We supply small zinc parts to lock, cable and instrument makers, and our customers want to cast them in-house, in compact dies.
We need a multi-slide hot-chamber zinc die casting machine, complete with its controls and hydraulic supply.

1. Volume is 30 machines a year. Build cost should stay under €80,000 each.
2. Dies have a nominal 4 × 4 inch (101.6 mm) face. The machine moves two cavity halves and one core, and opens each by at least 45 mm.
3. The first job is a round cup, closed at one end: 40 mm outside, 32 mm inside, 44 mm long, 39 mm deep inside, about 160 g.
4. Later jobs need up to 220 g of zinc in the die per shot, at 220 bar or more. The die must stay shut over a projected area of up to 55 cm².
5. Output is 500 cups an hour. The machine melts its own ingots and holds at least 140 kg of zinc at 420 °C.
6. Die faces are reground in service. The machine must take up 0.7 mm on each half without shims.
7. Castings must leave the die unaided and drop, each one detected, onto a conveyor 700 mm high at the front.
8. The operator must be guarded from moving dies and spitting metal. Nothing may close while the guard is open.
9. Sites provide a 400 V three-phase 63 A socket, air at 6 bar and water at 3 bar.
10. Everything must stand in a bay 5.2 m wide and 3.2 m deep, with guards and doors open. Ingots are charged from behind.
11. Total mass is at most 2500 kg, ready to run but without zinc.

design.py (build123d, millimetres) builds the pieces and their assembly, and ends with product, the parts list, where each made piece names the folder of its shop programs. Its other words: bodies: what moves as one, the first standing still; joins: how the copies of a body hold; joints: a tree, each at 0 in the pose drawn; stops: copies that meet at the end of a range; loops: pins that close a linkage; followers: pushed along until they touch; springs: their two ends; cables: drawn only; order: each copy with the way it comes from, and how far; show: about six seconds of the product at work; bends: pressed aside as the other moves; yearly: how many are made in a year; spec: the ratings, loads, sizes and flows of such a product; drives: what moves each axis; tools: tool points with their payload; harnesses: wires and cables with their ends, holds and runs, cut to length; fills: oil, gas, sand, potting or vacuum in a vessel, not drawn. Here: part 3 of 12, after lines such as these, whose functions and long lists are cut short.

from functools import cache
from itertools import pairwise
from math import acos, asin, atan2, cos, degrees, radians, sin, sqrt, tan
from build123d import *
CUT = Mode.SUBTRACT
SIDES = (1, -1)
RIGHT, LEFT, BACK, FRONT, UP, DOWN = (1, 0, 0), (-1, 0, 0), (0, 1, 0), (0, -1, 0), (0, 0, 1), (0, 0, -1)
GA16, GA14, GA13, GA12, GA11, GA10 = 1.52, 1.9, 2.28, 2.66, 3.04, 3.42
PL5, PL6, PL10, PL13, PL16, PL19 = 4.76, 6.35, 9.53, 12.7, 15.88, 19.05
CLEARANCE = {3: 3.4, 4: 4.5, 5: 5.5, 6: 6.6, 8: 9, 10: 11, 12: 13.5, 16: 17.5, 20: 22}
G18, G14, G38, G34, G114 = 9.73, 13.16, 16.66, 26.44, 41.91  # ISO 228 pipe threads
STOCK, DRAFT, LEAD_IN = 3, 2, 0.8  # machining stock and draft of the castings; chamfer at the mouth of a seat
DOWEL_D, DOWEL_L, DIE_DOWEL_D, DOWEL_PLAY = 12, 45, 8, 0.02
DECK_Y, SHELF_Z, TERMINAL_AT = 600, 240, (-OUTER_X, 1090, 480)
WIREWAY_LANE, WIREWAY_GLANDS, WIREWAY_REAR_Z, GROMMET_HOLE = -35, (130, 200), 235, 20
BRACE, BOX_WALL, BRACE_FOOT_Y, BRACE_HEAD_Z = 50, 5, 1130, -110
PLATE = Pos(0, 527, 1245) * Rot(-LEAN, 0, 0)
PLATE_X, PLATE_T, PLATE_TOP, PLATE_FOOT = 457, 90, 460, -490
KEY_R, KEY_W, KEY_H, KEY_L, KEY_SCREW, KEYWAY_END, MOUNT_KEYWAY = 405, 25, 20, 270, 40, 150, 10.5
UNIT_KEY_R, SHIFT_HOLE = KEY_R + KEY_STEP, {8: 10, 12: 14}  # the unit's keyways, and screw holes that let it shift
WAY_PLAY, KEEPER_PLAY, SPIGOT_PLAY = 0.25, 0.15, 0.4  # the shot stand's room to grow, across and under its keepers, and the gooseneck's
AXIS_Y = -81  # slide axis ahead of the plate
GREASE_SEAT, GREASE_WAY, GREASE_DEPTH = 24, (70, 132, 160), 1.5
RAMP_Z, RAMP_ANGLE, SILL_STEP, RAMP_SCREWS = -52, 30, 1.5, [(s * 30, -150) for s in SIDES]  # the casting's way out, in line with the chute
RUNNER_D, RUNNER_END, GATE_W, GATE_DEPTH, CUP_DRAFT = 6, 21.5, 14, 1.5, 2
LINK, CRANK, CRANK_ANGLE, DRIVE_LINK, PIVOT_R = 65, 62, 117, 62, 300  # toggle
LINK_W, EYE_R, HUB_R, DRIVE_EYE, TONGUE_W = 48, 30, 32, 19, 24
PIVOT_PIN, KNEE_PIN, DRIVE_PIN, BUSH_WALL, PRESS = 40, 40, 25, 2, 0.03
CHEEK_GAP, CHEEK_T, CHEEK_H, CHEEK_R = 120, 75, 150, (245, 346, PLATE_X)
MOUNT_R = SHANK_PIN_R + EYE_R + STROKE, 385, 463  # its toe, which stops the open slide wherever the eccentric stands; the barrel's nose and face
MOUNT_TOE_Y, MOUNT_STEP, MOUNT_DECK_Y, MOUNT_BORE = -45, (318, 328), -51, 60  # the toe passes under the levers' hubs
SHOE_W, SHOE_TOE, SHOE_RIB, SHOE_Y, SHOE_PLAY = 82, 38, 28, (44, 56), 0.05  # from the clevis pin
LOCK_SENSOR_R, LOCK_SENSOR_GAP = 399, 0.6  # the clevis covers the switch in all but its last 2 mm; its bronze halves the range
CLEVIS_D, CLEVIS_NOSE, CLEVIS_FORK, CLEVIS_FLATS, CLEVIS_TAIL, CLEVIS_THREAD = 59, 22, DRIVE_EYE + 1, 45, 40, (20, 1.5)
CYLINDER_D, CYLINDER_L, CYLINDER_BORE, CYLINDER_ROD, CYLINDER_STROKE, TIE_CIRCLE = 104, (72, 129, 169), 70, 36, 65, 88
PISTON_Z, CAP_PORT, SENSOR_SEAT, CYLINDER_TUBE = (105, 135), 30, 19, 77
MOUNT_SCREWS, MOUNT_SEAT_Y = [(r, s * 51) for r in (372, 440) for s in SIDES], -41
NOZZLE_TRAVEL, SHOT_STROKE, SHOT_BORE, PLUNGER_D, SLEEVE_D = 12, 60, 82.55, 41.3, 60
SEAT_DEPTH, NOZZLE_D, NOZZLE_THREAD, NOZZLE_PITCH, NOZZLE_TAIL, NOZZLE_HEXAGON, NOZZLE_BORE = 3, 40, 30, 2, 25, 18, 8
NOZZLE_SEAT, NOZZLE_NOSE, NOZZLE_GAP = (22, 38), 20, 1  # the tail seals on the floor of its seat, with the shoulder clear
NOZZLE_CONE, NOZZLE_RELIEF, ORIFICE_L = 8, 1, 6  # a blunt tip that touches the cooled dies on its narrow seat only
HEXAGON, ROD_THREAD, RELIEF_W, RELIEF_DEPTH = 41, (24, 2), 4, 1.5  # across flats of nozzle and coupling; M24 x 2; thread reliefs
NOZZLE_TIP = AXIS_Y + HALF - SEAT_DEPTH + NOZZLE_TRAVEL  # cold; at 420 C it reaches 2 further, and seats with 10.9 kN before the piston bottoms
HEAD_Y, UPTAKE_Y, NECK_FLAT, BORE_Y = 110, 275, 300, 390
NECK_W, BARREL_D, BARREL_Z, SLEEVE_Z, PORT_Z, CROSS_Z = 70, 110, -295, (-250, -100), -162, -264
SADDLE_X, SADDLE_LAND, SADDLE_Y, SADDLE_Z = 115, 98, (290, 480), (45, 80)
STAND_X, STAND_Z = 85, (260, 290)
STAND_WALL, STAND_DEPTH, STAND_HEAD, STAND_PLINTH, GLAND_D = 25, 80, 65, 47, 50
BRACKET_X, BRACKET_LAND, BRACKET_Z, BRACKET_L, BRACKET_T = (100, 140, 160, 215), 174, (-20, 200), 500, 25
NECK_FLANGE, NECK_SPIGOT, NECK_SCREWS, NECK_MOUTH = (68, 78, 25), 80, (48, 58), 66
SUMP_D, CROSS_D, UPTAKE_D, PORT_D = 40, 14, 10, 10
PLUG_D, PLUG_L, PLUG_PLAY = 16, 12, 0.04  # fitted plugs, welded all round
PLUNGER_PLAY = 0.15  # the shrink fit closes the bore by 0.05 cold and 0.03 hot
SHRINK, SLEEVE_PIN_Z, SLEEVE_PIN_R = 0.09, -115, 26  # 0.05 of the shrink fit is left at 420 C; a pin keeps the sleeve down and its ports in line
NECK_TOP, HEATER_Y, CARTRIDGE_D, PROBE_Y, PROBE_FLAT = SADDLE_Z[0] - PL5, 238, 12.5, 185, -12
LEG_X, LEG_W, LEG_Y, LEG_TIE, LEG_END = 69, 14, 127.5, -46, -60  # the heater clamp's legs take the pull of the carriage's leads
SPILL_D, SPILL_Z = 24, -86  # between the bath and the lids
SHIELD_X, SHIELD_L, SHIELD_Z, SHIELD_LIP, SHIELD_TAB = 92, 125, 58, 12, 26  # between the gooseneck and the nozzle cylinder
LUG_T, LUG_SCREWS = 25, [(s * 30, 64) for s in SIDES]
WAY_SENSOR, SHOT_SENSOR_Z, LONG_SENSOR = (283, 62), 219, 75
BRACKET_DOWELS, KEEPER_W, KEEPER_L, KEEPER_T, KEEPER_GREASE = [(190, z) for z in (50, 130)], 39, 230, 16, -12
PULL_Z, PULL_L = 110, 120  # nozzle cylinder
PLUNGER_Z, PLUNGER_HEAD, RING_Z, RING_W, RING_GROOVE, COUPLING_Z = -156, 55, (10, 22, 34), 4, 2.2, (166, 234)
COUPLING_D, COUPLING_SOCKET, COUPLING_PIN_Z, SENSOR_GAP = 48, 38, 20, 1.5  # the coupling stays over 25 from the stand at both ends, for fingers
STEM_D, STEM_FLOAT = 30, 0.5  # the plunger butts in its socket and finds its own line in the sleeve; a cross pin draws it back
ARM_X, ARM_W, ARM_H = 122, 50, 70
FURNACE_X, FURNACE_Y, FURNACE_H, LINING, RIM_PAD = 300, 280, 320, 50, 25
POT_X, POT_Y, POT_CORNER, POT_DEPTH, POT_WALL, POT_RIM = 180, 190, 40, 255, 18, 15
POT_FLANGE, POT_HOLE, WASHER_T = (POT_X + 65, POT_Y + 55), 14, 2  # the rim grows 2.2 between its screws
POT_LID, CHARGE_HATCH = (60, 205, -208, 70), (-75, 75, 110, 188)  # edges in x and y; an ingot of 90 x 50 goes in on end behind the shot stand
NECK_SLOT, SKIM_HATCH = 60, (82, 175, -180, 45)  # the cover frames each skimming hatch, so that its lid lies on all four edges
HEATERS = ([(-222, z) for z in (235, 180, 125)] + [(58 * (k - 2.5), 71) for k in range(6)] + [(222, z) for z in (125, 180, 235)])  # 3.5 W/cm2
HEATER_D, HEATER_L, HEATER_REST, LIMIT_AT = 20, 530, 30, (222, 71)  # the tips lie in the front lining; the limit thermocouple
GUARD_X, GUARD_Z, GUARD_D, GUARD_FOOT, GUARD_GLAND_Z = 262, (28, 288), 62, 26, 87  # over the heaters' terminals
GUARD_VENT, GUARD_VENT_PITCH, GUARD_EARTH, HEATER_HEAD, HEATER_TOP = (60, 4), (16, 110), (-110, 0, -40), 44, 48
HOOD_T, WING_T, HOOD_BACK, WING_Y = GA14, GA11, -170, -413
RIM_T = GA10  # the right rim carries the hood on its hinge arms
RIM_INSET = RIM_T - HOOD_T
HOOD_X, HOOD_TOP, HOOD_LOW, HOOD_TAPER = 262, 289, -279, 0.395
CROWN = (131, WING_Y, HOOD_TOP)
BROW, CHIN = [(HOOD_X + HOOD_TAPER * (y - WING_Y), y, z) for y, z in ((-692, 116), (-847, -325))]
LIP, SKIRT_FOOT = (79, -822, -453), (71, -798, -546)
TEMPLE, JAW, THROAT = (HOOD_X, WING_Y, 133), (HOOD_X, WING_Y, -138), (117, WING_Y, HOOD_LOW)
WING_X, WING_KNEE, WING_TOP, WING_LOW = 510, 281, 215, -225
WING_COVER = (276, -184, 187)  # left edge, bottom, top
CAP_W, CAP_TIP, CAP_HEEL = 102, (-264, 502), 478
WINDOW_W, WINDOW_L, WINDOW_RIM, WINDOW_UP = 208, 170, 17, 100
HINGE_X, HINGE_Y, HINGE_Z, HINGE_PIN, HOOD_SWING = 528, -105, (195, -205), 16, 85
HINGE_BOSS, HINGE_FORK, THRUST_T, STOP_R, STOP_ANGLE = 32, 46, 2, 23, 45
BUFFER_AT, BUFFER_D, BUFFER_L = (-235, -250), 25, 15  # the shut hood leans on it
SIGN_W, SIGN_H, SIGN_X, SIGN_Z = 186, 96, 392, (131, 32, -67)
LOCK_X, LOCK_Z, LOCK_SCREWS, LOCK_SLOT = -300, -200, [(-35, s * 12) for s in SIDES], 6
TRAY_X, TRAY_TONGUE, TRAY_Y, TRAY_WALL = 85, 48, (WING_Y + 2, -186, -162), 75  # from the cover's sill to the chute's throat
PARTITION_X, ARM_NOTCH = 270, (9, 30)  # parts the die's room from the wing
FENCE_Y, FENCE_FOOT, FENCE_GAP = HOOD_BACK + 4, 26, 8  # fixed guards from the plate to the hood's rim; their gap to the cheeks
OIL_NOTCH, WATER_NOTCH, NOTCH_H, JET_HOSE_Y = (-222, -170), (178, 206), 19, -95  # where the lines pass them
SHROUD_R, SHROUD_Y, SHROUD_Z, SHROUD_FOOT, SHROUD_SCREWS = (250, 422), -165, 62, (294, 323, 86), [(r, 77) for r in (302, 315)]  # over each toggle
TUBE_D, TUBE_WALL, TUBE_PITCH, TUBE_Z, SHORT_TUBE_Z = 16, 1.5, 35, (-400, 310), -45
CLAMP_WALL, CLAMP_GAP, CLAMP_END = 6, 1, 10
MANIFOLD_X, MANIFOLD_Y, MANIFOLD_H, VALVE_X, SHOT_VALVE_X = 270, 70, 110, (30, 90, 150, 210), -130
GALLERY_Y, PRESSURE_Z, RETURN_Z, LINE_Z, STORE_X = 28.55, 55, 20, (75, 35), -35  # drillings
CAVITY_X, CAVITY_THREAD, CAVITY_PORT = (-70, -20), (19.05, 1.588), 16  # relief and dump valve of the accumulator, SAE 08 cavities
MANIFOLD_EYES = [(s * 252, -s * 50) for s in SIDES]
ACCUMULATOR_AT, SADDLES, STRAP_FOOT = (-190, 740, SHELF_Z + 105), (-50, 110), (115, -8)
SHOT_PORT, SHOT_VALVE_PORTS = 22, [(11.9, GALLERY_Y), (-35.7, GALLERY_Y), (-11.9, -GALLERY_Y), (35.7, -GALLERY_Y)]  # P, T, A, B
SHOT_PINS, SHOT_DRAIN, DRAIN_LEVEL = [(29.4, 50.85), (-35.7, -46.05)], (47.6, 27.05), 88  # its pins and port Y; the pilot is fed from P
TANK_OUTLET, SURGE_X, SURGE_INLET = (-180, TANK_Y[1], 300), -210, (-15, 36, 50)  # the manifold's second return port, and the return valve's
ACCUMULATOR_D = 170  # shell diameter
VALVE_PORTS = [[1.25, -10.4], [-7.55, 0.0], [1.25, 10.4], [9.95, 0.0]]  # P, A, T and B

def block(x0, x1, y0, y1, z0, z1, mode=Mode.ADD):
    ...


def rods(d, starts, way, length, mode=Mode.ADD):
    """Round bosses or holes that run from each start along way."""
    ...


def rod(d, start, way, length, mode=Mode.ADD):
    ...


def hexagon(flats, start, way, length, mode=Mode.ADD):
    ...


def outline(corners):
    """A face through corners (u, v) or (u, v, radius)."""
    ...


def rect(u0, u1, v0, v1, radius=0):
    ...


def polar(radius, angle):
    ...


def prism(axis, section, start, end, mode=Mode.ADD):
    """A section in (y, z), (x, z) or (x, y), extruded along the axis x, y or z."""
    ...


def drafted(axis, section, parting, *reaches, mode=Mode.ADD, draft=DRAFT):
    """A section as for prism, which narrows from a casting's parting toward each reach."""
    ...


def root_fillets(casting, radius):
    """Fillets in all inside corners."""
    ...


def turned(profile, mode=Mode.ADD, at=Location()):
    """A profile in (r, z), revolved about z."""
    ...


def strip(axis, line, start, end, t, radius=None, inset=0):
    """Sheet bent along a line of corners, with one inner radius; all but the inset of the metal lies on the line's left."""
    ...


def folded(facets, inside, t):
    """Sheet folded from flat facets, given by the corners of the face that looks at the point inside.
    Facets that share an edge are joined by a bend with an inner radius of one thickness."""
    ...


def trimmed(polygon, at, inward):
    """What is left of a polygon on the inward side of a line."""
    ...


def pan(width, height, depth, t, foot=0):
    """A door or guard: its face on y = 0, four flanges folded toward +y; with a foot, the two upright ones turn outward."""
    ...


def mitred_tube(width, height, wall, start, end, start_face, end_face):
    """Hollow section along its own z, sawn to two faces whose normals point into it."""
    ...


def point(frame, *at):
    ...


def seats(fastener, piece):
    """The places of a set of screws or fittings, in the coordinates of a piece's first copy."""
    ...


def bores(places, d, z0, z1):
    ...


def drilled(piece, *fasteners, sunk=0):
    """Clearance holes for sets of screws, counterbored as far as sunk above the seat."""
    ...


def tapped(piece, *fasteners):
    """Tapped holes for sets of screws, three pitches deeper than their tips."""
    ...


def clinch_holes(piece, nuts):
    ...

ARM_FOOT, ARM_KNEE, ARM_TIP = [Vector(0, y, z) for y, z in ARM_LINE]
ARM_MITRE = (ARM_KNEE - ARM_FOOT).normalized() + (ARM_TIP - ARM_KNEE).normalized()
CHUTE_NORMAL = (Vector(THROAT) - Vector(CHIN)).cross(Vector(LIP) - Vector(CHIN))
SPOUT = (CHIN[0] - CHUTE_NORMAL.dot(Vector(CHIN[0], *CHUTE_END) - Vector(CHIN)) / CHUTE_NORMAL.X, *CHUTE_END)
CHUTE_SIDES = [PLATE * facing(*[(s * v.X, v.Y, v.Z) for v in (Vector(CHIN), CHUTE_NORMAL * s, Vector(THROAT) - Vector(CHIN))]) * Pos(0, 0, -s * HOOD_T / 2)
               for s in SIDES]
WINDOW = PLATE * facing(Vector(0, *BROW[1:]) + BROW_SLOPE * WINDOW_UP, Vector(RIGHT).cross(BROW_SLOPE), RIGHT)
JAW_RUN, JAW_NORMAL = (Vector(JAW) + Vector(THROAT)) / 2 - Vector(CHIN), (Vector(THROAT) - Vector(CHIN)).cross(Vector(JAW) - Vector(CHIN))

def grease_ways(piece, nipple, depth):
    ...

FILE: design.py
def mount_casting():
    """Parted down its middle; the bore is cored. Over the foot the barrel is set back for the levers' cranks."""
    (toe, nose, face), (low, high), side, more = MOUNT_R, MOUNT_STEP, CHEEK_GAP / 2 + STOCK, STOCK + 1
    foot = [(toe - more, more, 3), (toe - more, MOUNT_TOE_Y, 3), (low, MOUNT_TOE_Y, 6), (high, MOUNT_DECK_Y, 6), (face + 3 * more, MOUNT_DECK_Y), (face + 3 * more, more)]
    end = [(face + STOCK - 0.2, -side - 1), (face + more, 0), (face + STOCK - 0.2, side + 1), (2 * face, side + 1), (2 * face, -side - 1)]
    with BuildPart() as casting:
        drafted("z", rect(nose, face + 6 * more, AXIS_Y - CYLINDER_D, 0), 0, side, -side, draft=1)
        rod(CYLINDER_D, (toe, AXIS_Y, 0), RIGHT, face, Mode.INTERSECT)
        drafted("z", foot, 0, side, -side, draft=1)
        root_fillets(casting, 3)
        prism("y", end, AXIS_Y - CYLINDER_D, CYLINDER_D, CUT)
    return casting.part


def mount_keyway():
    """The cheeks' key takes the cylinder's thrust."""
    return rect(UNIT_KEY_R - KEY_W / 2, UNIT_KEY_R + KEY_W / 2, -CHEEK_GAP, CHEEK_GAP)


def mount_slot():
    return rect(MOUNT_R[1] - 20, 412, -TONGUE_W / 2 - 2, TONGUE_W / 2 + 2, 8)


def mount_channels():
    """Sections in (x, z) and floors of the room for shoe and way, and of the gap between the lips."""
    near, far = MOUNT_R[0] - 20, MOUNT_R[-1] + 20
    return [(rect(near, far, -half, half, 10), floor)
            for half, floor in ((SHOE_W / 2 + 2 * SHOE_PLAY, AXIS_Y + SHOE_Y[0] - SHOE_PLAY), (CLEVIS_FLATS / 2 + 0.75, AXIS_Y))]


def mount_notches():
    """The screws' heads lie in them."""
    return [rect(r - 9, r + 9, z - 8 * z / abs(z), 2 * z, 8) for r, z in MOUNT_SCREWS]


def make_cylinder_mount():
    toe, nose, face = MOUNT_R
    with BuildPart() as mount:
        add(mount_casting())
        block(toe, face, AXIS_Y - CYLINDER_D, 0, -CHEEK_GAP / 2, CHEEK_GAP / 2, Mode.INTERSECT)
        rod(MOUNT_BORE, (face, AXIS_Y, 0), LEFT, face - nose + 5, CUT)
        prism("y", mount_slot(), AXIS_Y - CYLINDER_D, AXIS_Y, CUT)
        prism("y", mount_keyway(), -MOUNT_KEYWAY, 0, CUT)
        for channel, floor in mount_channels():
            prism("y", channel, floor, 0, CUT)
        for notch in mount_notches():
            prism("y", notch, AXIS_Y - CYLINDER_D, MOUNT_SEAT_Y, CUT)
        bores(seats("Mount screw", "Cylinder mount"), SHIFT_HOLE[8], MOUNT_SEAT_Y, 0)
        tapped("Cylinder mount", "Tie screw")
        bores(seats("Slide sensor", "Cylinder mount"), 12, -5, SENSOR_SEAT)
        bores(seats("Slide sensor", "Cylinder mount"), 21, SENSOR_SEAT, 30)
    return mount.part

# ---------------------------------------------------------------- shot end


def bracket_casting():
    """Parted between the rail and the web."""
    inner, rail, web, outer = BRACKET_X
    (low, high), face, heel, top = BRACKET_Z, PLATE_T - STOCK - 3, PLATE_T + BRACKET_T + STOCK + 3, SADDLE_Z[1] + STOCK + 2
    with BuildPart() as casting:
        drafted("x", [(face, low), (BRACKET_L, low, 12), (BRACKET_L, top), (heel, top, 12), (heel, high - 8, 6), (face, high - 8)], rail, inner)
        drafted("x", [(face, low), (BRACKET_L, low, 12), (BRACKET_L, top + 7), (SADDLE_Y[0] - 60, top + 7, 30), (heel + 20, high, 12), (face, high)], rail, web)
        drafted("x", [(face, low), (heel, low), (heel, high), (face, high)], rail, outer)
        root_fillets(casting, 5)
    return casting.part


def carriage_way():
    return rect(BRACKET_X[0] - 30, SADDLE_X + WAY_PLAY, SADDLE_Y[0] - 40, BRACKET_L + 30, 10)


def keeper_seat():
    return rect(BRACKET_X[0] - 30, BRACKET_X[3], SADDLE_Y[0] - 40, BRACKET_L + 30, 10)


@cache
def make_right_carriage_bracket():
    inner, _, web, outer = BRACKET_X
    with BuildPart() as bracket:
        add(bracket_casting())
        block(inner, outer, 0, PLATE_T, *BRACKET_Z, CUT)
        prism("z", keeper_seat(), SADDLE_Z[1] + KEEPER_PLAY, BRACKET_Z[1], CUT)
        prism("z", carriage_way(), SADDLE_Z[0], BRACKET_Z[1], CUT)
        block(BRACKET_LAND, outer, PLATE_T + BRACKET_T, BRACKET_L, *BRACKET_Z, CUT)  # the screws' heads bear here
        drilled("Right carriage bracket", "Bracket screw")
        tapped("Right carriage bracket", "Keeper screw")
        bores(seats("Bracket dowel", "Right carriage bracket"), DOWEL_D + DOWEL_PLAY, 0, DOWEL_L + 20)
        rod(12, (SADDLE_X, *WAY_SENSOR), RIGHT, outer, CUT)  # M12 x 1
        rod(26, (web - 2, *WAY_SENSOR), RIGHT, 2, CUT)
    return bracket.part


def make_left_carriage_bracket():
    with BuildPart() as bracket:
        mirror(make_right_carriage_bracket(), Plane.YZ)
    return bracket.part


def make_keeper():
    with BuildPart() as keeper:
        block(-KEEPER_W / 2, KEEPER_W / 2, -KEEPER_L / 2, KEEPER_L / 2, 0, KEEPER_T)
        drilled("Keeper", "Keeper screw")
        grease_ways("Keeper", "Way nipple", KEEPER_T)
        with BuildSketch() as groove, Locations((KEEPER_GREASE, 0)):
            SlotCenterToCenter(140, 7, rotation=90)
        extrude(groove.sketch, amount=GREASE_DEPTH, mode=CUT)
    return keeper.part


def stand_casting():
    """Parted through the plunger's axis."""
    (sole, deck), (neck, head), window = SADDLE_Z, STAND_Z, STAND_X - STAND_WALL
    with BuildPart() as casting:
        drafted("y", rect(-SADDLE_X - 6, SADDLE_X + 6, sole - 6, deck + 6, 5), BORE_Y, SADDLE_Y[0] - STOCK, SADDLE_Y[1], draft=1.5)
        drafted("y", rect(-STAND_X - 12, STAND_X + 12, neck, head + 5, 5), BORE_Y, BORE_Y - STAND_HEAD, BORE_Y + STAND_HEAD, draft=1.5)
        for s in SIDES:
            drafted("y", rect(s * window, s * STAND_X, deck, head - 10), BORE_Y, BORE_Y - STAND_DEPTH / 2, BORE_Y + STAND_DEPTH / 2, draft=1.5)
        root_fillets(casting, 5)
    return casting.part


def make_shot_stand():
    (sole, deck), (front, back) = SADDLE_Z, SADDLE_Y
    with BuildPart() as stand:
        add(stand_casting())
        block(-SADDLE_X, SADDLE_X, front, back, sole, STAND_Z[1], Mode.INTERSECT)
        for s, edge in zip(SIDES, (back, front)):  # the keepers and the gooseneck's screws bear here
            block(s * SADDLE_LAND, s * SADDLE_X, front, back, deck, deck + 10, CUT)
            block(-SADDLE_X, SADDLE_X, BORE_Y + s * STAND_PLINTH, edge, deck, deck + 10, CUT)
        rod(NECK_SPIGOT + SPIGOT_PLAY, (0, BORE_Y, sole), UP, 50, CUT)
        rod(GLAND_D, (0, BORE_Y, STAND_Z[1]), DOWN, 50, CUT)  # centres the shot cylinder's gland
        rod(12, (0, BORE_Y, SHOT_SENSOR_Z), LEFT, STAND_X, CUT)  # M12 x 1
        rod(26, (2 - STAND_X, BORE_Y, SHOT_SENSOR_Z), LEFT, 5, CUT)
        drilled("Shot stand", "Gooseneck screw")
        tapped("Shot stand", "Shot cylinder screw", "Lug screw")
    return stand.part


def make_pull_lug():
    """The nozzle cylinder's rod drops into its fork."""
    low, high = SADDLE_Z[0] + 2, PULL_Z + 20
    half = [(48, low, 3), (48, SADDLE_Z[1], 10), (26, high, 5)]
    with BuildPart() as lug:
        prism("y", half + [(-x, *rest) for x, *rest in half[::-1]], -LUG_T, 0)
        with BuildSketch(Plane.XZ) as fork, Locations((0, high)):
            SlotCenterToCenter(40, 16.5, rotation=90)
        extrude(fork.sketch, amount=LUG_T, mode=CUT)
        drilled("Pull lug", "Lug screw")
    return lug.part


def make_heat_break():
    x, y, _ = NECK_FLANGE
    with BuildPart() as plate:
        prism("z", rect(4 - x, x - 4, 4 - y, y - 4, 6), 0, PL5)
        rod(NECK_SPIGOT + 2, (0, 0, 0), UP, PL5, CUT)
        drilled("Heat break", "Gooseneck screw")
    return plate.part


def make_heat_shield():
    """Shades the nozzle cylinder; its lip leads any drip to the sides."""
    x, front, back, z = SHIELD_X, PLATE_T + GA16, PLATE_T + SHIELD_L, SHIELD_Z
    tabs = [[(s * x, front, z), (s * (x - SHIELD_TAB), front, z), (s * (x - SHIELD_TAB), front, z + SHIELD_TAB), (s * x, front, z + SHIELD_TAB)] for s in SIDES]
    lip = [(x, back, z), (-x, back, z), (-x, back, z + SHIELD_LIP), (x, back, z + SHIELD_LIP)]
    with BuildPart() as shield:
        folded([[*lip[:2], *tabs[1][:2], *tabs[0][1::-1]], lip, *tabs], (0, back - 20, z + 20), GA16)
        drilled("Heat shield", "Shield screw")
    return shield.part


def make_heater_clamp():
    with BuildPart() as clamp:
        block(-LEG_X, LEG_X, -10, 10, 0, GA11)
        knee = LEG_Y + GA11 / 2 - HEATER_Y
        for x in (LEG_X, -LEG_X):
            strip("x", [(knee, LEG_END - NECK_W / 2), (knee, 0), (10, 0)], x - LEG_W / 2, x + LEG_W / 2, GA11)
        rods(8, [(s * 20, 0, 0) for s in SIDES], UP, GA11, CUT)
        drilled("Heater clamp", "Heater clamp screw")
    return clamp.part


def gooseneck_casting():
    """Cast solid, and parted down its middle."""
    half, front, (x, y, thick) = NECK_W / 2, UPTAKE_Y - 28, NECK_FLANGE
    nose, top, sole = HEAD_Y - STOCK - 1, half + STOCK + 1, BARREL_Z + 11
    with BuildPart() as casting:
        drafted("x", [(nose, top), (nose, -half), (front, -half, 45), (front, sole, 10), (BORE_Y, sole), (BORE_Y, top)], 0, half, -half)
        turned([(0, BARREL_Z - 2), (BARREL_D / 2, BARREL_Z, 5), (BARREL_D / 2, NECK_TOP), (0, NECK_TOP)], at=Pos(0, BORE_Y, 0))
        drafted("x", rect(BORE_Y - y, BORE_Y + y, NECK_TOP - thick - 2, SADDLE_Z[0] + 9 + STOCK, 5), 0, x, -x)
        root_fillets(casting, 4)
    return casting.part


def probe_flats():
    return [rect(s * (NECK_W / 2 - 2), s * NECK_W, PROBE_Y - 24, PROBE_Y + 24, 9) for s in SIDES]


def make_gooseneck():
    half, front = NECK_W / 2, UPTAKE_Y - 25
    with BuildPart() as neck:
        add(gooseneck_casting())
        block(-BARREL_D, BARREL_D, HEAD_Y, SADDLE_Y[1], 2 * BARREL_Z, NECK_TOP, Mode.INTERSECT)
        block(-BARREL_D, BARREL_D, HEAD_Y, NECK_FLAT, half, NECK_TOP, CUT)
        rod(NECK_SPIGOT, (0, BORE_Y, NECK_TOP), UP, PL5 + 8)
        bore = [(0, SADDLE_Z[1]), (NECK_MOUTH / 2, SADDLE_Z[1]), (NECK_MOUTH / 2, SLEEVE_Z[1]), (SLEEVE_D / 2, SLEEVE_Z[1]), (SLEEVE_D / 2, SLEEVE_Z[0]),
                (SUMP_D / 2, SLEEVE_Z[0]), (SUMP_D / 2, CROSS_Z - 10), (0, CROSS_Z - 10)]
        turned(bore, CUT, Pos(0, BORE_Y, 0))
        rod(SPILL_D, (-BARREL_D, BORE_Y, SPILL_Z), RIGHT, 2 * BARREL_D, CUT)  # metal that passes the rings runs back
        rod(16, (-BARREL_D, BORE_Y, PORT_Z), RIGHT, 2 * BARREL_D, CUT)  # fill ports
        rod(DOWEL_D, (0, BORE_Y, SLEEVE_PIN_Z), RIGHT, BARREL_D, CUT)
        rod(CROSS_D, (0, front, CROSS_Z), BACK, BORE_Y - front, CUT)
        rod(UPTAKE_D, (0, UPTAKE_Y, CROSS_Z), UP, half - CROSS_Z, CUT)
        rod(NOZZLE_BORE, (0, HEAD_Y, 0), BACK, UPTAKE_Y - HEAD_Y, CUT)
        rod(NOZZLE_THREAD, (0, HEAD_Y, 0), BACK, NOZZLE_TAIL + 2 * NOZZLE_PITCH, CUT)
        rod(NOZZLE_SEAT[0], (0, HEAD_Y, 0), BACK, NOZZLE_SEAT[1], CUT)
        tapped("Gooseneck", "Gooseneck screw", "Heater clamp screw")
        bores(seats("Gooseneck plug", "Gooseneck"), PLUG_D, -PLUG_L, 0)
        bores(seats("Gooseneck plug", "Gooseneck")[:1], 24, 0, 5)
        bores(seats("Neck heater", "Gooseneck"), CARTRIDGE_D, -60, 0)
        probes = seats("Neck thermocouple", "Gooseneck") + seats("Neck cutout", "Gooseneck")
        bores(probes, G14, -14, 0)
        bores(probes, 9, -20, 0)
        for flat in probe_flats():
            prism("z", flat, PROBE_FLAT, half, CUT)
    return neck.part


def make_gooseneck_plug():
    """Its outer end is bevelled for the weld."""
    r = (PLUG_D - PLUG_PLAY) / 2
    with BuildPart() as plug:
        turned([(0, -PLUG_L), (r, -PLUG_L), (r, -4), (r - 3, 0), (0, 0)])
    return plug.part


def make_shot_sleeve():
    low, high = SLEEVE_Z
    with BuildPart() as sleeve:
        outer, inner = (SLEEVE_D + SHRINK) / 2, PLUNGER_D / 2
        turned([(inner, low), (outer - 1, low), (outer, low + 3), (outer, high), (inner + 2, high), (inner, high - 8)])
        rod(PORT_D, (-SLEEVE_D, 0, PORT_Z), RIGHT, 2 * SLEEVE_D, CUT)
        rod(DOWEL_D + 1, (SLEEVE_PIN_R, 0, SLEEVE_PIN_Z), RIGHT, SLEEVE_D, CUT)
    return sleeve.part


def make_plunger():
    r, stem, top = (PLUNGER_D - PLUNGER_PLAY) / 2, STEM_D / 2, COUPLING_Z[0] + COUPLING_SOCKET - PLUNGER_Z
    with BuildPart() as plunger:
        turned([(0, 0), (r - 1, 0), (r, 1), (r, PLUNGER_HEAD), (stem, PLUNGER_HEAD + 10), (stem, top - 0.5), (stem - 0.5, top), (0, top)])
        for z in RING_Z:
            turned(rect(r - RING_GROOVE, r + 1, z, z + RING_W), CUT)
        bores(seats("Coupling pin", "Plunger"), DOWEL_D + 2 * STEM_FLOAT, 0, DOWEL_L)
    return plunger.part


def make_plunger_coupling():
    """Tightened on the rod with a bar through the pin's holes."""
    with BuildPart() as coupling:
        rod(COUPLING_D, (0, 0, 0), UP, COUPLING_Z[1] - COUPLING_Z[0])
        rod(ROD_THREAD[0], (0, 0, 0), UP, COUPLING_Z[1] - COUPLING_Z[0], CUT)
        rod(STEM_D + 2 * STEM_FLOAT, (0, 0, 0), UP, COUPLING_SOCKET, CUT)
        rod(DOWEL_D - PRESS, (0, -COUPLING_D / 2, COUPLING_PIN_Z), BACK, COUPLING_D, CUT)
    return coupling.part


def nozzle_way():
    """The metal's way in (r, z): a deep bore that ends in its drill's point, and the orifice."""
    tip, wide, narrow = HEAD_Y - NOZZLE_TIP, NOZZLE_BORE / 2, RUNNER_D / 2
    return [(wide, -NOZZLE_SEAT[1]), (wide, tip - ORIFICE_L), (narrow, tip - ORIFICE_L + (wide - narrow) * tan(radians(31))), (narrow, tip)]


def make_nozzle():
    """Its hexagon lies behind the heater, where a spanner reaches it between main plate and furnace."""
    tip, r, crest, nose, seat = HEAD_Y - NOZZLE_TIP, NOZZLE_D / 2, NOZZLE_THREAD / 2, NOZZLE_NOSE / 2, -NOZZLE_SEAT[1]
    root, cone = crest - RELIEF_DEPTH, SEAT_DEPTH + NOZZLE_RELIEF
    with BuildPart() as nozzle:
        turned([(0, seat), (nose, seat), (nose, -NOZZLE_TAIL), (root, -NOZZLE_TAIL), (crest, RELIEF_DEPTH - NOZZLE_TAIL), (crest, NOZZLE_GAP - RELIEF_W),
                (root, NOZZLE_GAP - RELIEF_W), (root, NOZZLE_GAP), (r, NOZZLE_GAP), (r, tip - NOZZLE_CONE), (4 + cone, tip - cone), (4, tip), (0, tip)])
        hexagon(HEXAGON, (0, 0, NOZZLE_GAP), UP, NOZZLE_HEXAGON)
        turned([(0, seat), *nozzle_way(), (0, tip)], CUT)
    return nozzle.part


def make_lifting_arm():
    with BuildPart() as arm:
        mitred_tube(ARM_W, ARM_H, BOX_WALL, ARM_FOOT, ARM_KNEE, BACK, -ARM_MITRE)
    return arm.part


def make_lifting_jib():
    with BuildPart() as jib:
        mitred_tube(ARM_W, ARM_H, BOX_WALL, ARM_KNEE, ARM_TIP, ARM_MITRE, ARM_KNEE - ARM_TIP)
        rod(20, (-ARM_W, 0, (ARM_TIP - ARM_KNEE).length - 40), RIGHT, 2 * ARM_W, CUT)  # takes the hoist's bar
    return jib.part


# ---------------------------------------------------------------- furnace


def make_furnace_floor():
    with BuildPart() as floor:
        prism("z", rect(-FURNACE_X - 30, FURNACE_X + 30, -FURNACE_Y, FURNACE_Y, 5), 0, PL6)
        drilled("Furnace floor", "Furnace screw")
        tapped("Furnace floor", "Earth screw")
    return floor.part


def make_furnace_shell():
    with BuildPart() as shell:
        back = FURNACE_Y - PL6
        strip("z", [(-FURNACE_X, back), (-FURNACE_X, -FURNACE_Y), (FURNACE_X, -FURNACE_Y), (FURNACE_X, back)], PL6, FURNACE_H - PL10, GA11)
    return shell.part


def make_furnace_back():
    with BuildPart() as back:
        block(-FURNACE_X, FURNACE_X, -PL6, 0, PL6, FURNACE_H - PL10)
        rods(G34, [(x, 0, z) for x, z in (*HEATERS, LIMIT_AT)], FRONT, PL6, CUT)
        tapped("Furnace back", "Guard screw")
    return back.part


def make_heater_guard():
    with BuildPart() as guard:
        pan(2 * GUARD_X, GUARD_Z[1] - GUARD_Z[0], GUARD_D, GA14, GUARD_FOOT)
        with BuildSketch(Plane.XZ) as vents, GridLocations(*GUARD_VENT_PITCH, 9, 2):
            SlotOverall(*GUARD_VENT, rotation=90)
        extrude(vents.sketch, amount=-GA14, mode=CUT)
        device_holes("Heater guard", DEVICE_HOLE, "Guard gland")
        drilled("Heater guard", "Guard screw")
        bores(seats("Earth stud", "Heater guard"), 6, 0, GA14)
    return guard.part


def pot_opening(gap, radius):
    x, y = POT_X + POT_WALL + gap, POT_Y + POT_WALL + gap
    return rect(-x, x, -y, y, radius)


def make_furnace_top():
    with BuildPart() as top:
        prism("z", rect(-FURNACE_X, FURNACE_X, -FURNACE_Y, FURNACE_Y, 5), -PL10, 0)
        prism("z", pot_opening(9, 60), -PL10, 0, CUT)
        tapped("Furnace top", "Pot screw")
    return top.part


def make_rim_pad():
    """Keeps the pot's rim off the steel top."""
    x, y = POT_FLANGE
    with BuildPart() as pad:
        prism("z", rect(-x, x, -y, y, POT_CORNER), -RIM_PAD, 0)
        prism("z", pot_opening(9, 60), -RIM_PAD, 0, CUT)
        drilled("Rim pad", "Pot screw")
    return pad.part


LINED_X, LINED_Y, LINED_Z = FURNACE_X - GA11, (GA11 - FURNACE_Y, FURNACE_Y - PL6), (PL6 + LINING, FURNACE_H - PL10 - LINING)


def make_floor_lining():
    with BuildPart() as board:
        prism("z", rect(-LINED_X, LINED_X, *LINED_Y, 6), 0, LINING)
    return board.part


def make_side_lining():
    with BuildPart() as board:
        block(-LINING / 2, LINING / 2, LINED_Y[0] + LINING, LINED_Y[1] - LINING, *LINED_Z)
    return board.part


def make_top_lining():
    with BuildPart() as board:
        add(make_floor_lining())
        prism("z", pot_opening(1, POT_CORNER + POT_WALL), 0, LINING, CUT)
    return board.part


def make_front_lining():
    with BuildPart() as board:
        block(4 - LINED_X, LINED_X - 4, 0, LINING, *LINED_Z)
        rods(HEATER_D + 0.5, [(x, LINING, z) for x, z in HEATERS], FRONT, HEATER_REST, CUT)
    return board.part


def make_back_lining():
    with BuildPart() as board:
        block(4 - LINED_X, LINED_X - 4, 0, LINING, *LINED_Z)
        rods(28, [(x, 0, z) for x, z in (*HEATERS, LIMIT_AT)], BACK, LINING, CUT)
    return board.part


def pot_pattern():
    """Cast bottom up, and parted at its rim."""
    top, x, y = POT_RIM + STOCK, POT_X + POT_WALL, POT_Y + POT_WALL
    with BuildPart() as casting:
        drafted("z", rect(-x, x, -y, y, POT_CORNER + POT_WALL), top, POT_RIM - POT_DEPTH - POT_WALL)
        fillet(casting.edges().group_by(Axis.Z)[0], 20 + POT_WALL)
        drafted("z", rect(-POT_FLANGE[0], POT_FLANGE[0], -POT_FLANGE[1], POT_FLANGE[1], POT_CORNER), top, 0)
        root_fillets(casting, 8)
    return casting.part


def pot_bath():
    with BuildPart() as bath:
        drafted("z", rect(-POT_X, POT_X, -POT_Y, POT_Y, POT_CORNER), POT_RIM + STOCK, POT_RIM - POT_DEPTH)
        fillet(bath.edges().group_by(Axis.Z)[0], 20)
    return bath.part


def make_pot():
    with BuildPart() as pot:
        add(pot_pattern())
        add(pot_bath(), mode=CUT)
        split(bisect_by=Plane.XY.offset(POT_RIM), keep=Keep.BOTTOM)
        bores(seats("Pot washer", "Pot"), POT_HOLE, -POT_RIM, 0)
        tapped("Pot", "Pot cover screw")
        rods(12, [(s * (POT_X + 44), 0, 0) for s in SIDES], UP, POT_RIM, CUT)  # M12 for eye bolts
    return pot.part


def make_pot_lid():
    """Drawn out sideways with a hook to skim the bath."""
    inner, outer, front, back = POT_LID
    with BuildPart() as lid:
        strip("y", [(inner, 0), (outer, 0), (outer, 24)], (front - back) / 2, (back - front) / 2, GA11, 4)
    return lid.part


def make_pot_cover():
    """Slid in from behind, on both sides of the gooseneck."""
    _, outer, front, back = POT_LID
    with BuildPart() as cover:
        prism("z", rect(-outer, outer, front, POT_Y + 45, 6), 0, PL5)
        prism("z", rect(-NECK_SLOT, NECK_SLOT, front - 10, back + 2, 6), 0, PL5, CUT)
        for s in SIDES:
            prism("z", rect(s * SKIM_HATCH[0], s * SKIM_HATCH[1], *SKIM_HATCH[2:], 10), 0, PL5, CUT)
        prism("z", rect(*CHARGE_HATCH, 6), 0, PL5, CUT)
        drilled("Pot cover", "Pot cover screw")
        bores(seats("Bath thermocouple", "Pot cover"), G34, -PL5, 0)
    return cover.part


def make_charging_lid():
    """Its handle stands up behind the hatch, clear of the heat."""
    left, right, front, back = CHARGE_HATCH
    with BuildPart() as lid:
        strip("x", [(front - 25, 0), (back + 12, 0), (back + 12, 70)], left - 10, right + 10, GA11, 4)
        prism("y", rect(-50, 50, 24, 54, 10), back, back + 12, CUT)
    return lid.part


# ---------------------------------------------------------------- hood

HOOD_INSIDE = (0, -560, -100)


def across(a, b):
    """The facet between two corners of the right half and their twins on the left."""
    return [a, b, (-b[0], *b[1:]), (-a[0], *a[1:])]


def make_hood_front():
    ridge = [(CROWN[0], HOOD_BACK, HOOD_TOP), CROWN, BROW, CHIN, LIP]
    with BuildPart() as front:
        folded([across(a, b) for a, b in zip(ridge, ridge[1:])], HOOD_INSIDE, HOOD_T)
        extrude(PLATE.inverse() * WINDOW * outline(window_opening()), amount=5, both=True, mode=CUT)
        drilled("Hood front", "Liner rivet", "Window screw", "Window rivet")
    return front.part


def window_opening(margin=0):
    x, y = WINDOW_W / 2 - WINDOW_RIM + margin, WINDOW_L / 2 - WINDOW_RIM + margin
    return rect(-x, x, -y, y, 4)


@cache
def make_right_hood_cheek():
    with BuildPart() as cheek:
        folded([[CROWN, BROW, TEMPLE], [BROW, TEMPLE, JAW, CHIN], [CHIN, JAW, THROAT]], HOOD_INSIDE, HOOD_T)
        drilled("Right hood cheek", "Liner rivet")
    return cheek.part


def make_left_hood_cheek():
    with BuildPart() as cheek:
        mirror(make_right_hood_cheek(), Plane.YZ)
    return cheek.part


def make_chute_side():
    """Flat, with x along the seam to the cheek's jaw."""
    setback = HOOD_T * sin(radians(CHUTE_NORMAL.get_angle(JAW_NORMAL)))
    facet = trimmed([Vector(point(CHUTE_SIDES[0].inverse() * PLATE, *corner)) for corner in (CHIN, THROAT, SPOUT, LIP)], Vector(0, setback), Vector(BACK))
    with BuildPart() as side:
        prism("z", [(at.X, at.Y) for at in facet], -HOOD_T / 2, HOOD_T / 2)
    return side.part


def make_chute_floor():
    with BuildPart() as floor:
        folded([across((THROAT[0], HOOD_BACK, HOOD_LOW), THROAT), across(THROAT, SPOUT)], HOOD_INSIDE, HOOD_T)
    return floor.part


def make_chute_tray():
    """Flat, with y up the slope. It falls 24 degrees as the machine stands; zinc slides on oiled stainless from about 15."""
    shoulder, tip = [(y - TRAY_Y[0]) / cos(radians(RAMP_ANGLE)) for y in TRAY_Y[1:]]
    half = [(TRAY_X, 0), (TRAY_X, shoulder), (TRAY_TONGUE, shoulder, 2), (TRAY_TONGUE, tip, 4)]
    with BuildPart() as tray:
        prism("z", half + [(-x, *rest) for x, *rest in half[::-1]], 0, HOOD_T)
    return tray.part


def make_tray_side():
    front, back, _ = TRAY_Y
    brow = back - 50
    low, high = HOOD_LOW + TRAY_WALL, HOOD_LOW + TRAY_WALL + (brow - front) * tan(radians(RAMP_ANGLE))
    with BuildPart() as side:
        prism("x", [(front, HOOD_LOW), (back, HOOD_LOW), (back, high, 6), (brow, high, 20), (front, low, 6)], -HOOD_T / 2, HOOD_T / 2)
    return side.part


def make_hood_partition():
    front, (half, deep) = WING_Y + WING_T, ARM_NOTCH
    with BuildPart() as wall:
        block(0, HOOD_T, front, HOOD_BACK, WING_LOW + RIM_INSET, HOOD_TOP - RIM_INSET)
        for z in HINGE_Z:
            block(0, HOOD_T, front, front + deep, z - half, z + half, CUT)
    return wall.part


def make_chute_skirt():
    wings = [[(s * x, y + run, z) for (x, y, z), run in ((LIP, 0), (SKIRT_FOOT, 0), (SKIRT_FOOT, 22), (LIP, 22))] for s in SIDES]
    with BuildPart() as skirt:
        folded([across(LIP, SKIRT_FOOT), *wings], (0, -700, -500), HOOD_T)
    return skirt.part


WING_LINE = [(CROWN[0], HOOD_TOP), (WING_KNEE, HOOD_TOP), (WING_X, WING_TOP), (WING_X, WING_LOW), (HOOD_X, WING_LOW), (HOOD_X, HOOD_LOW), (THROAT[0], HOOD_LOW)]


def make_wing_plate():
    left, low, high = WING_COVER
    with BuildPart() as wing:
        prism("y", WING_LINE + [JAW[::2], TEMPLE[::2]], WING_Y, WING_Y + WING_T)
        prism("y", rect(left + 22, WING_X - 24, low + 25, high - 7, 4), WING_Y, WING_Y + WING_T, CUT)  # reaches the right closing unit
        clinch_holes("Wing plate", "Cover nut")
    return wing.part


def make_right_hood_rim():
    with BuildPart() as rim:
        strip("y", WING_LINE, WING_Y + WING_T, HOOD_BACK, RIM_T, inset=RIM_INSET)
        prism("x", [(HOOD_BACK, 165), (-255, 25, 30), (-255, -45, 30), (HOOD_BACK, -175)], WING_X - RIM_T, WING_X + RIM_T, CUT)  # clears the cylinder
    return rim.part


def make_left_hood_rim():
    with BuildPart() as rim:
        strip("y", [(-THROAT[0], HOOD_LOW), (-HOOD_X, HOOD_LOW), (-HOOD_X, TEMPLE[2]), (-CROWN[0], HOOD_TOP)], WING_Y, HOOD_BACK, HOOD_T)
        drilled("Left hood rim", "Tongue rivet")
    return rim.part


def make_hood_gusset():
    with BuildPart() as gusset:
        prism("y", [(-THROAT[0], HOOD_LOW), (-HOOD_X, JAW[2]), (-HOOD_X, HOOD_LOW, HOOD_T)], WING_Y, WING_Y + HOOD_T)
    return gusset.part


def make_wing_cover():
    left, low, high = WING_COVER
    with BuildPart() as cover:
        strip("z", [(WING_X + HOOD_T, -262), (WING_X + HOOD_T, WING_Y), (left, WING_Y)], low, high, GA16)
        drilled("Wing cover", "Wing screw", "Sign rivet")
    return cover.part


def make_sign_plate():
    with BuildPart() as sign:
        prism("z", rect(-SIGN_W / 2, SIGN_W / 2, -SIGN_H / 2, SIGN_H / 2, 4), 0, GA12)
        drilled("Sign plate", "Sign rivet")
    return sign.part


def cap_line(base):
    """A wedge over a closing unit, open toward the plate, that stands on the hood at z = base."""
    return [(WING_Y + 5, base + HOOD_T), CAP_TIP, (HOOD_BACK, CAP_HEEL)]


def slide_cap(base):
    with BuildPart() as cap:
        strip("x", cap_line(base), -CAP_W / 2 - HOOD_T, CAP_W / 2 + HOOD_T, HOOD_T)
    return cap.part


def cap_flank(base):
    toe, tip, heel = cap_line(base)
    with BuildPart() as flank:
        prism("x", [toe, (*tip, HOOD_T), heel, (HOOD_BACK, base + HOOD_T)], -HOOD_T / 2, HOOD_T / 2)
    return flank.part


def make_top_cap():
    return slide_cap(HOOD_TOP)


def make_top_cap_flank():
    return cap_flank(HOOD_TOP)


def make_left_cap():
    return slide_cap(HOOD_X)


def make_left_cap_flank():
    return cap_flank(HOOD_X)


def make_front_liner():
    with BuildPart() as liner:
        prism("z", [(138, -15, 5), (-138, -15, 5), (-88, -420, 5), (88, -420, 5)], -GA16, 0)
        drilled("Front liner", "Liner rivet")
    return liner.part


def make_flank_liner():
    with BuildPart() as liner:
        prism("z", [(-15, 112, 5), (-285, 100, 5), (-425, -280, 5), (-15, -125, 5)], -GA16 / 2, GA16 / 2)
        drilled("Flank liner", "Liner rivet")
    return liner.part


def make_chin_liner():
    with BuildPart() as liner:
        prism("z", [(80, -10, 5), (-80, -10, 5), (-70, -124, 5), (70, -124, 5)], -GA16, 0)
        drilled("Chin liner", "Liner rivet")
    return liner.part


def make_jaw_liner():
    near, far = 0.25 * JAW_RUN.length, 0.9 * JAW_RUN.length
    with BuildPart() as liner:
        prism("z", [(near, 12, 5), (near, -12, 5), (far, -48, 5), (far, 48, 5)], -GA16, 0)
        drilled("Jaw liner", "Liner rivet")
    return liner.part


def make_window_plate():
    with BuildPart() as plate:
        prism("z", rect(-WINDOW_W / 2 - 16, WINDOW_W / 2 + 16, -WINDOW_L / 2 - 10, WINDOW_L / 2 + 12, 3), 0, GA13)
        prism("z", window_opening(), 0, GA13, CUT)
        drilled("Window plate", "Window screw", "Window rivet")
    return plate.part


def make_window_frame():
    with BuildPart() as frame:
        prism("z", window_opening(WINDOW_RIM), 0, 12)
        prism("z", window_opening(), 0, 12, CUT)
        prism("z", window_opening(5), 0, 6, CUT)
        tapped("Window frame", "Window screw")
    return frame.part


def make_hood_pane():
    with BuildPart() as pane:
        prism("z", window_opening(4.5), 0, 6)
    return pane.part

def make_hinge_arm():
    side, front, inner, half = WING_X - RIM_INSET - HINGE_X, WING_Y + WING_T - HINGE_Y, 220 - HINGE_X, PL13 / 2
    shut, opened = Vector(0, DOWEL_D / 2 + 1), Vector(polar(DOWEL_D / 2 + 0.05, -90 - HOOD_SWING))
    notch = [shut, shut + (45, 0), Vector(45, -45), opened + polar(45, -HOOD_SWING), opened]  # its far end meets the stop dowel
    with BuildPart() as arm:
        prism("z", [(inner, front), (side, front), (side, -58), (10, -20), (-20, 15), (side - 45, -45, 20), (side - 45, front + 35, 25), (inner, front + 20)],
              -half, half)
        rod(2 * HINGE_BOSS, (0, 0, -half), UP, PL13)
        prism("z", [tuple(at.rotate(Axis.Z, STOP_ANGLE))[:2] for at in notch], -half, half, CUT)
        rod(2 * STOP_R - DOWEL_D - 1, (0, 0, -half), UP, PL13)
        rod(HINGE_PIN + 2 * BUSH_WALL - PRESS, (0, 0, -half), UP, PL13, CUT)
    return arm.part


def hinge_fork():
    return rect(-2 * HINGE_BOSS, HINGE_FORK, -PL13 / 2 - THRUST_T, PL13 / 2 + 0.5, 7.5)


def make_hinge_bracket():
    edge, back, r = PLATE_X - HINGE_X, PLATE_T - 5 - HINGE_Y, HINGE_BOSS
    with BuildPart() as bracket:
        prism("z", [(edge, back), (edge, 70), (-r, 20, 10), (-r, -r, 25), (r, -r, 25), (r, 45, 20), (edge + 25, 105, 12), (edge + 25, back)], -r, r)
        prism("x", hinge_fork(), edge, r, CUT)
        rod(HINGE_PIN, (0, 0, -r), UP, 2 * r, CUT)
        rod(DOWEL_D - PRESS, (*polar(STOP_R, STOP_ANGLE), -r), UP, 2 * r, CUT)
        drilled("Hinge bracket", "Hinge screw")
    return bracket.part


def make_hinge_pin():
    r = HINGE_PIN / 2 - 0.03
    with BuildPart() as pin:
        turned([(0, -66), (r - 1, -66), (r, -64), (r, 0), (12, 0), (12, 6, 2), (0, 6)])
    return pin.part


def make_buffer_post():
    r, length = BUFFER_D / 2, -HOOD_BACK - BUFFER_L
    with BuildPart() as post:
        turned([(0, -20), (5, -20), (6, -19), (6, -RELIEF_W), (6 - RELIEF_DEPTH, -RELIEF_W), (6 - RELIEF_DEPTH, 0), (r - 1, 0), (r, 1),
                (r, length - 1), (r - 1, length), (0, length)])
        rod(6, (0, 0, length), DOWN, 22, CUT)
    return post.part


def make_eye_bracket():
    """Hangs from the chute's side; its origin is the middle of the sensor's inner face."""
    with BuildPart() as bracket:
        block(-GA11 / 2, GA11 / 2, -50, 50, -20, 78)
        for s in SIDES:
            prism("x", rect(s * 38 - 3.5, s * 38 + 3.5, 34, 70, 3), -GA11, GA11, CUT)
        drilled("Eye bracket", "Eye screw")
    return bracket.part


def make_lock_post():
    with BuildPart() as post:
        strip("z", [(0, -150), (0, 0), (-55, 0)], -25, 25, PL6, 10)
        with BuildSketch(Plane.XZ) as slots, Locations(*LOCK_SCREWS):  # to set the switch to its tongue
            SlotCenterToCenter(LOCK_SLOT, CLEARANCE[8])
        extrude(slots.sketch, amount=PL6, mode=CUT)
        bores(seats("Interlock screw", "Lock post"), 4, -40, 0)
    return post.part


FENCES = {  # the line of each guard in (x, z), under the hood's rim; its feet: which wall, and from where to where along it
    "Lower guard": ([(-HOOD_X, -SHROUD_Z - 3), (-HOOD_X, HOOD_LOW), (PARTITION_X, HOOD_LOW), (PARTITION_X, -SHROUD_Z - 3)], [(0, 95, 135), (1, 241, 283), (2, 79, 119)]),
    "Right guard": ([(PARTITION_X, SHROUD_Z + 3), (PARTITION_X, HOOD_TOP), (SHROUD_Z + 3, HOOD_TOP)], [(0, 105, 145), (1, 70, 110)]),
    "Left guard": ([(-SHROUD_Z - 3, HOOD_TOP), (-CROWN[0], HOOD_TOP), (-HOOD_X, TEMPLE[2]), (-HOOD_X, SHROUD_Z + 3)], [(1, 50, 80), (1, 125, 155)]),
}


def fence_feet(name):
    """Each foot's wall, the two ends of its bend, and the way that it points."""
    run, feet = FENCES[name]
    for k, *span in feet:
        a, b = [Vector(x, -HOOD_T, z) for x, z in run[k:k + 2]]
        along = (b - a).normalized()
        yield k, a + along * span[0], a + along * span[1], along.cross(Vector(BACK))


def fence(name):
    feet = list(fence_feet(name))
    walls = [[(b[0], -HOOD_T, b[1]), (b[0], FENCE_Y, b[1]), (a[0], FENCE_Y, a[1]), (a[0], -HOOD_T, a[1]), *[at for wall, *ends, _ in feet if wall == k for at in ends]]
             for k, (a, b) in enumerate(pairwise(FENCES[name][0]))]
    folded(walls + [[a, b, b + way * FENCE_FOOT, a + way * FENCE_FOOT] for _, a, b, way in feet], (0, AXIS_Y, 0), HOOD_T)
    drilled(name, "Fence screw")


def cheek_notches():
    """A tongue of the guard passes over each cheek."""
    side = CHEEK_GAP / 2 + CHEEK_T + FENCE_GAP
    block(-PLATE_X, PLATE_X, -CHEEK_H - 2, 0, -side, side, CUT)
    block(-side, side, -CHEEK_H - 2, 0, 0, PLATE_TOP, CUT)


def make_lower_guard():
    with BuildPart() as guard:
        fence("Lower guard")
        cheek_notches()
        for left, right in (OIL_NOTCH, WATER_NOTCH):
            prism("z", rect(left, right, -NOTCH_H, 10, 5), HOOD_LOW - 5, HOOD_LOW + 5, CUT)
    return guard.part


def make_right_guard():
    with BuildPart() as guard:
        fence("Right guard")
        cheek_notches()
    return guard.part


def make_left_guard():
    _, a, b, _ = [Vector(at) for at in FENCES["Left guard"][0]]
    along = (b - a).normalized()
    square = along.cross(Vector(UP))
    with BuildPart() as guard:
        fence("Left guard")
        for at, way in ((a + along * 19, -along), (b - along * 14, along)):  # over the cheeks, cut square to the sheet
            prism("y", [tuple(at + square * u + way * v)[:2] for u, v in rect(-80, 80, 0, 100)], -CHEEK_H - 2, 0, CUT)
        bores(seats("Guard grommet", "Left guard"), GROMMET_HOLE, -5, 5)
    return guard.part


def make_toggle_shroud():
    """Closes the room between two cheeks, from inside the hood's rim to the cylinder mount."""
    (inner, outer), (near, far, reach), (_, knee, toe) = SHROUD_R, SHROUD_FOOT, CHEEK_R
    y, z, sole = SHROUD_Y, SHROUD_Z, -CHEEK_H
    heel = sole - 2 + (CHEEK_H - 30) * (outer - knee) / (toe - knee)
    sides = [[(inner, y, s * z), (outer - 3, y, s * z), (outer - 3, heel - 3, s * z), (knee - 2, sole - 2 * GA16, s * z), (inner, sole - 2 * GA16, s * z)] for s in SIDES]
    wall = [(outer, y, z - 2), (outer, y, 2 - z), (outer, AXIS_Y, 2 - z), (outer, AXIS_Y, z - 2)]
    with BuildPart() as shroud:
        folded([[sides[1][0], *sides[0][:2], *wall[:2], sides[1][1]], *sides, wall], (PIVOT_R, AXIS_Y, 0), GA16)
        for s in SIDES:
            strip("x", [(y + 5, s * z), (sole, s * z), (sole, s * reach)][::s], near, far, GA16)
        rod(CYLINDER_D + 4, (outer - 1, AXIS_Y, 0), RIGHT, 5, CUT)
        prism("z", rect(LOCK_SENSOR_R - 11, LOCK_SENSOR_R + 11, y + 7, y + 38, 5), z - 1, z + 3, CUT)
        drilled("Toggle shroud", "Shroud screw")
    return shroud.part


# ---------------------------------------------------------------- oil, water and air


def make_manifold():
    with BuildPart() as manifold:
        block(-MANIFOLD_X, MANIFOLD_X, -MANIFOLD_Y, MANIFOLD_Y, 0, MANIFOLD_H)
        tapped("Manifold", "Manifold screw", "Valve screw", "Shot valve screw")
        bores(seats("Hose nipple", "Manifold"), G38, -15, 0)
        bores(seats("Large nipple", "Manifold") + seats("Gallery plug", "Manifold"), G34, -19, 0)
        bores(seats("Manifold plug", "Manifold"), G18, -11, 0)
        ports = [(SHOT_VALVE_X + x, y) for x, y in SHOT_VALVE_PORTS]  # ISO 4401-08
        for x, z in ((ports[0][0], PRESSURE_Z), (SURGE_X - 10, RETURN_Z)):  # galleries
            rod(19, (x, GALLERY_Y, z), RIGHT, MANIFOLD_X - x, CUT)
        rod(18, (SURGE_X, GALLERY_Y, RETURN_Z), BACK, MANIFOLD_Y, CUT)
        for (x, y), z in zip(ports, (PRESSURE_Z, RETURN_Z, PRESSURE_Z, PRESSURE_Z)):
            rod(SHOT_PORT, (x, y, z - SHOT_PORT / 2), UP, MANIFOLD_H, CUT)
            rod(18, (x, y, PRESSURE_Z), (0, y, 0), MANIFOLD_Y, CUT)
        rod(18, (STORE_X, GALLERY_Y, PRESSURE_Z), FRONT, 2 * MANIFOLD_Y, CUT)
        for x in CAVITY_X:  # pressure at the valve's nose, return from its side
            for d, depth in ((CAVITY_THREAD[0], 20), (12.7, 28), (10, MANIFOLD_Y - GALLERY_Y)):
                rod(d, (x, MANIFOLD_Y, PRESSURE_Z), FRONT, depth, CUT)
            rod(7, (x, MANIFOLD_Y - CAVITY_PORT, 0), UP, PRESSURE_Z, CUT)
            rod(7, (x, MANIFOLD_Y, RETURN_Z), FRONT, MANIFOLD_Y - GALLERY_Y, CUT)
        rods(7.5, [(SHOT_VALVE_X + x, y, MANIFOLD_H) for x, y in SHOT_PINS], DOWN, 9, CUT)
        x, y = SHOT_VALVE_X + SHOT_DRAIN[0], SHOT_DRAIN[1]
        rod(7, (x, y, DRAIN_LEVEL - 5), UP, MANIFOLD_H, CUT)
        rod(7, (x, y - 5, DRAIN_LEVEL), BACK, MANIFOLD_Y, CUT)
        bores(seats("Drain nipple", "Manifold"), G14, -14, 0)
        rods(12, raised(MANIFOLD_EYES, MANIFOLD_H), DOWN, 26, CUT)  # eye bolts
        for valve in seats("Speed control", "Manifold") + seats("Load check", "Manifold"):  # ISO 4401-03
            for at, z, way in zip(VALVE_PORTS, (PRESSURE_Z, LINE_Z[0], RETURN_Z, LINE_Z[1]), (BACK, FRONT, BACK, FRONT)):
                x, y, _ = point(valve, *at)
                rod(7, (x, y, z - 5), UP, MANIFOLD_H, CUT)
                rod(7, Vector(x, y, z) - Vector(way) * 5, way, 2 * MANIFOLD_Y, CUT)
    return manifold.part


def make_accumulator_saddle():
    with BuildPart() as saddle:
        prism("x", rect(-STRAP_FOOT[0], STRAP_FOOT[0], SHELF_Z - ACCUMULATOR_AT[2], STRAP_FOOT[1] - CLAMP_GAP), -PL16 / 2, PL16 / 2)
        rod(ACCUMULATOR_D, (-PL16, 0, 0), RIGHT, 2 * PL16, CUT)
        tapped("Accumulator saddle", "Strap screw")
    return saddle.part


def make_accumulator_strap():
    r, (toe, foot) = ACCUMULATOR_D / 2, STRAP_FOOT
    with BuildPart() as strap:
        revolve(outline(rect(-12, 12, r, r + GA14)), Axis.X, 180)
        for s in SIDES:
            strip("x", [(s * r, 0), (s * r, foot), (s * toe, foot)][::s], -12, 12, GA14)
        drilled("Accumulator strap", "Strap screw")
    return strap.part


def plain_tube(d, wall, ends):
    with BuildPart() as tube:
        turned(rect(d / 2 - wall, d / 2, *ends))
    return tube.part


def make_oil_tube():
    return plain_tube(TUBE_D, TUBE_WALL, TUBE_Z)


def make_short_oil_tube():
    return plain_tube(TUBE_D, TUBE_WALL, (TUBE_Z[0], SHORT_TUBE_Z))
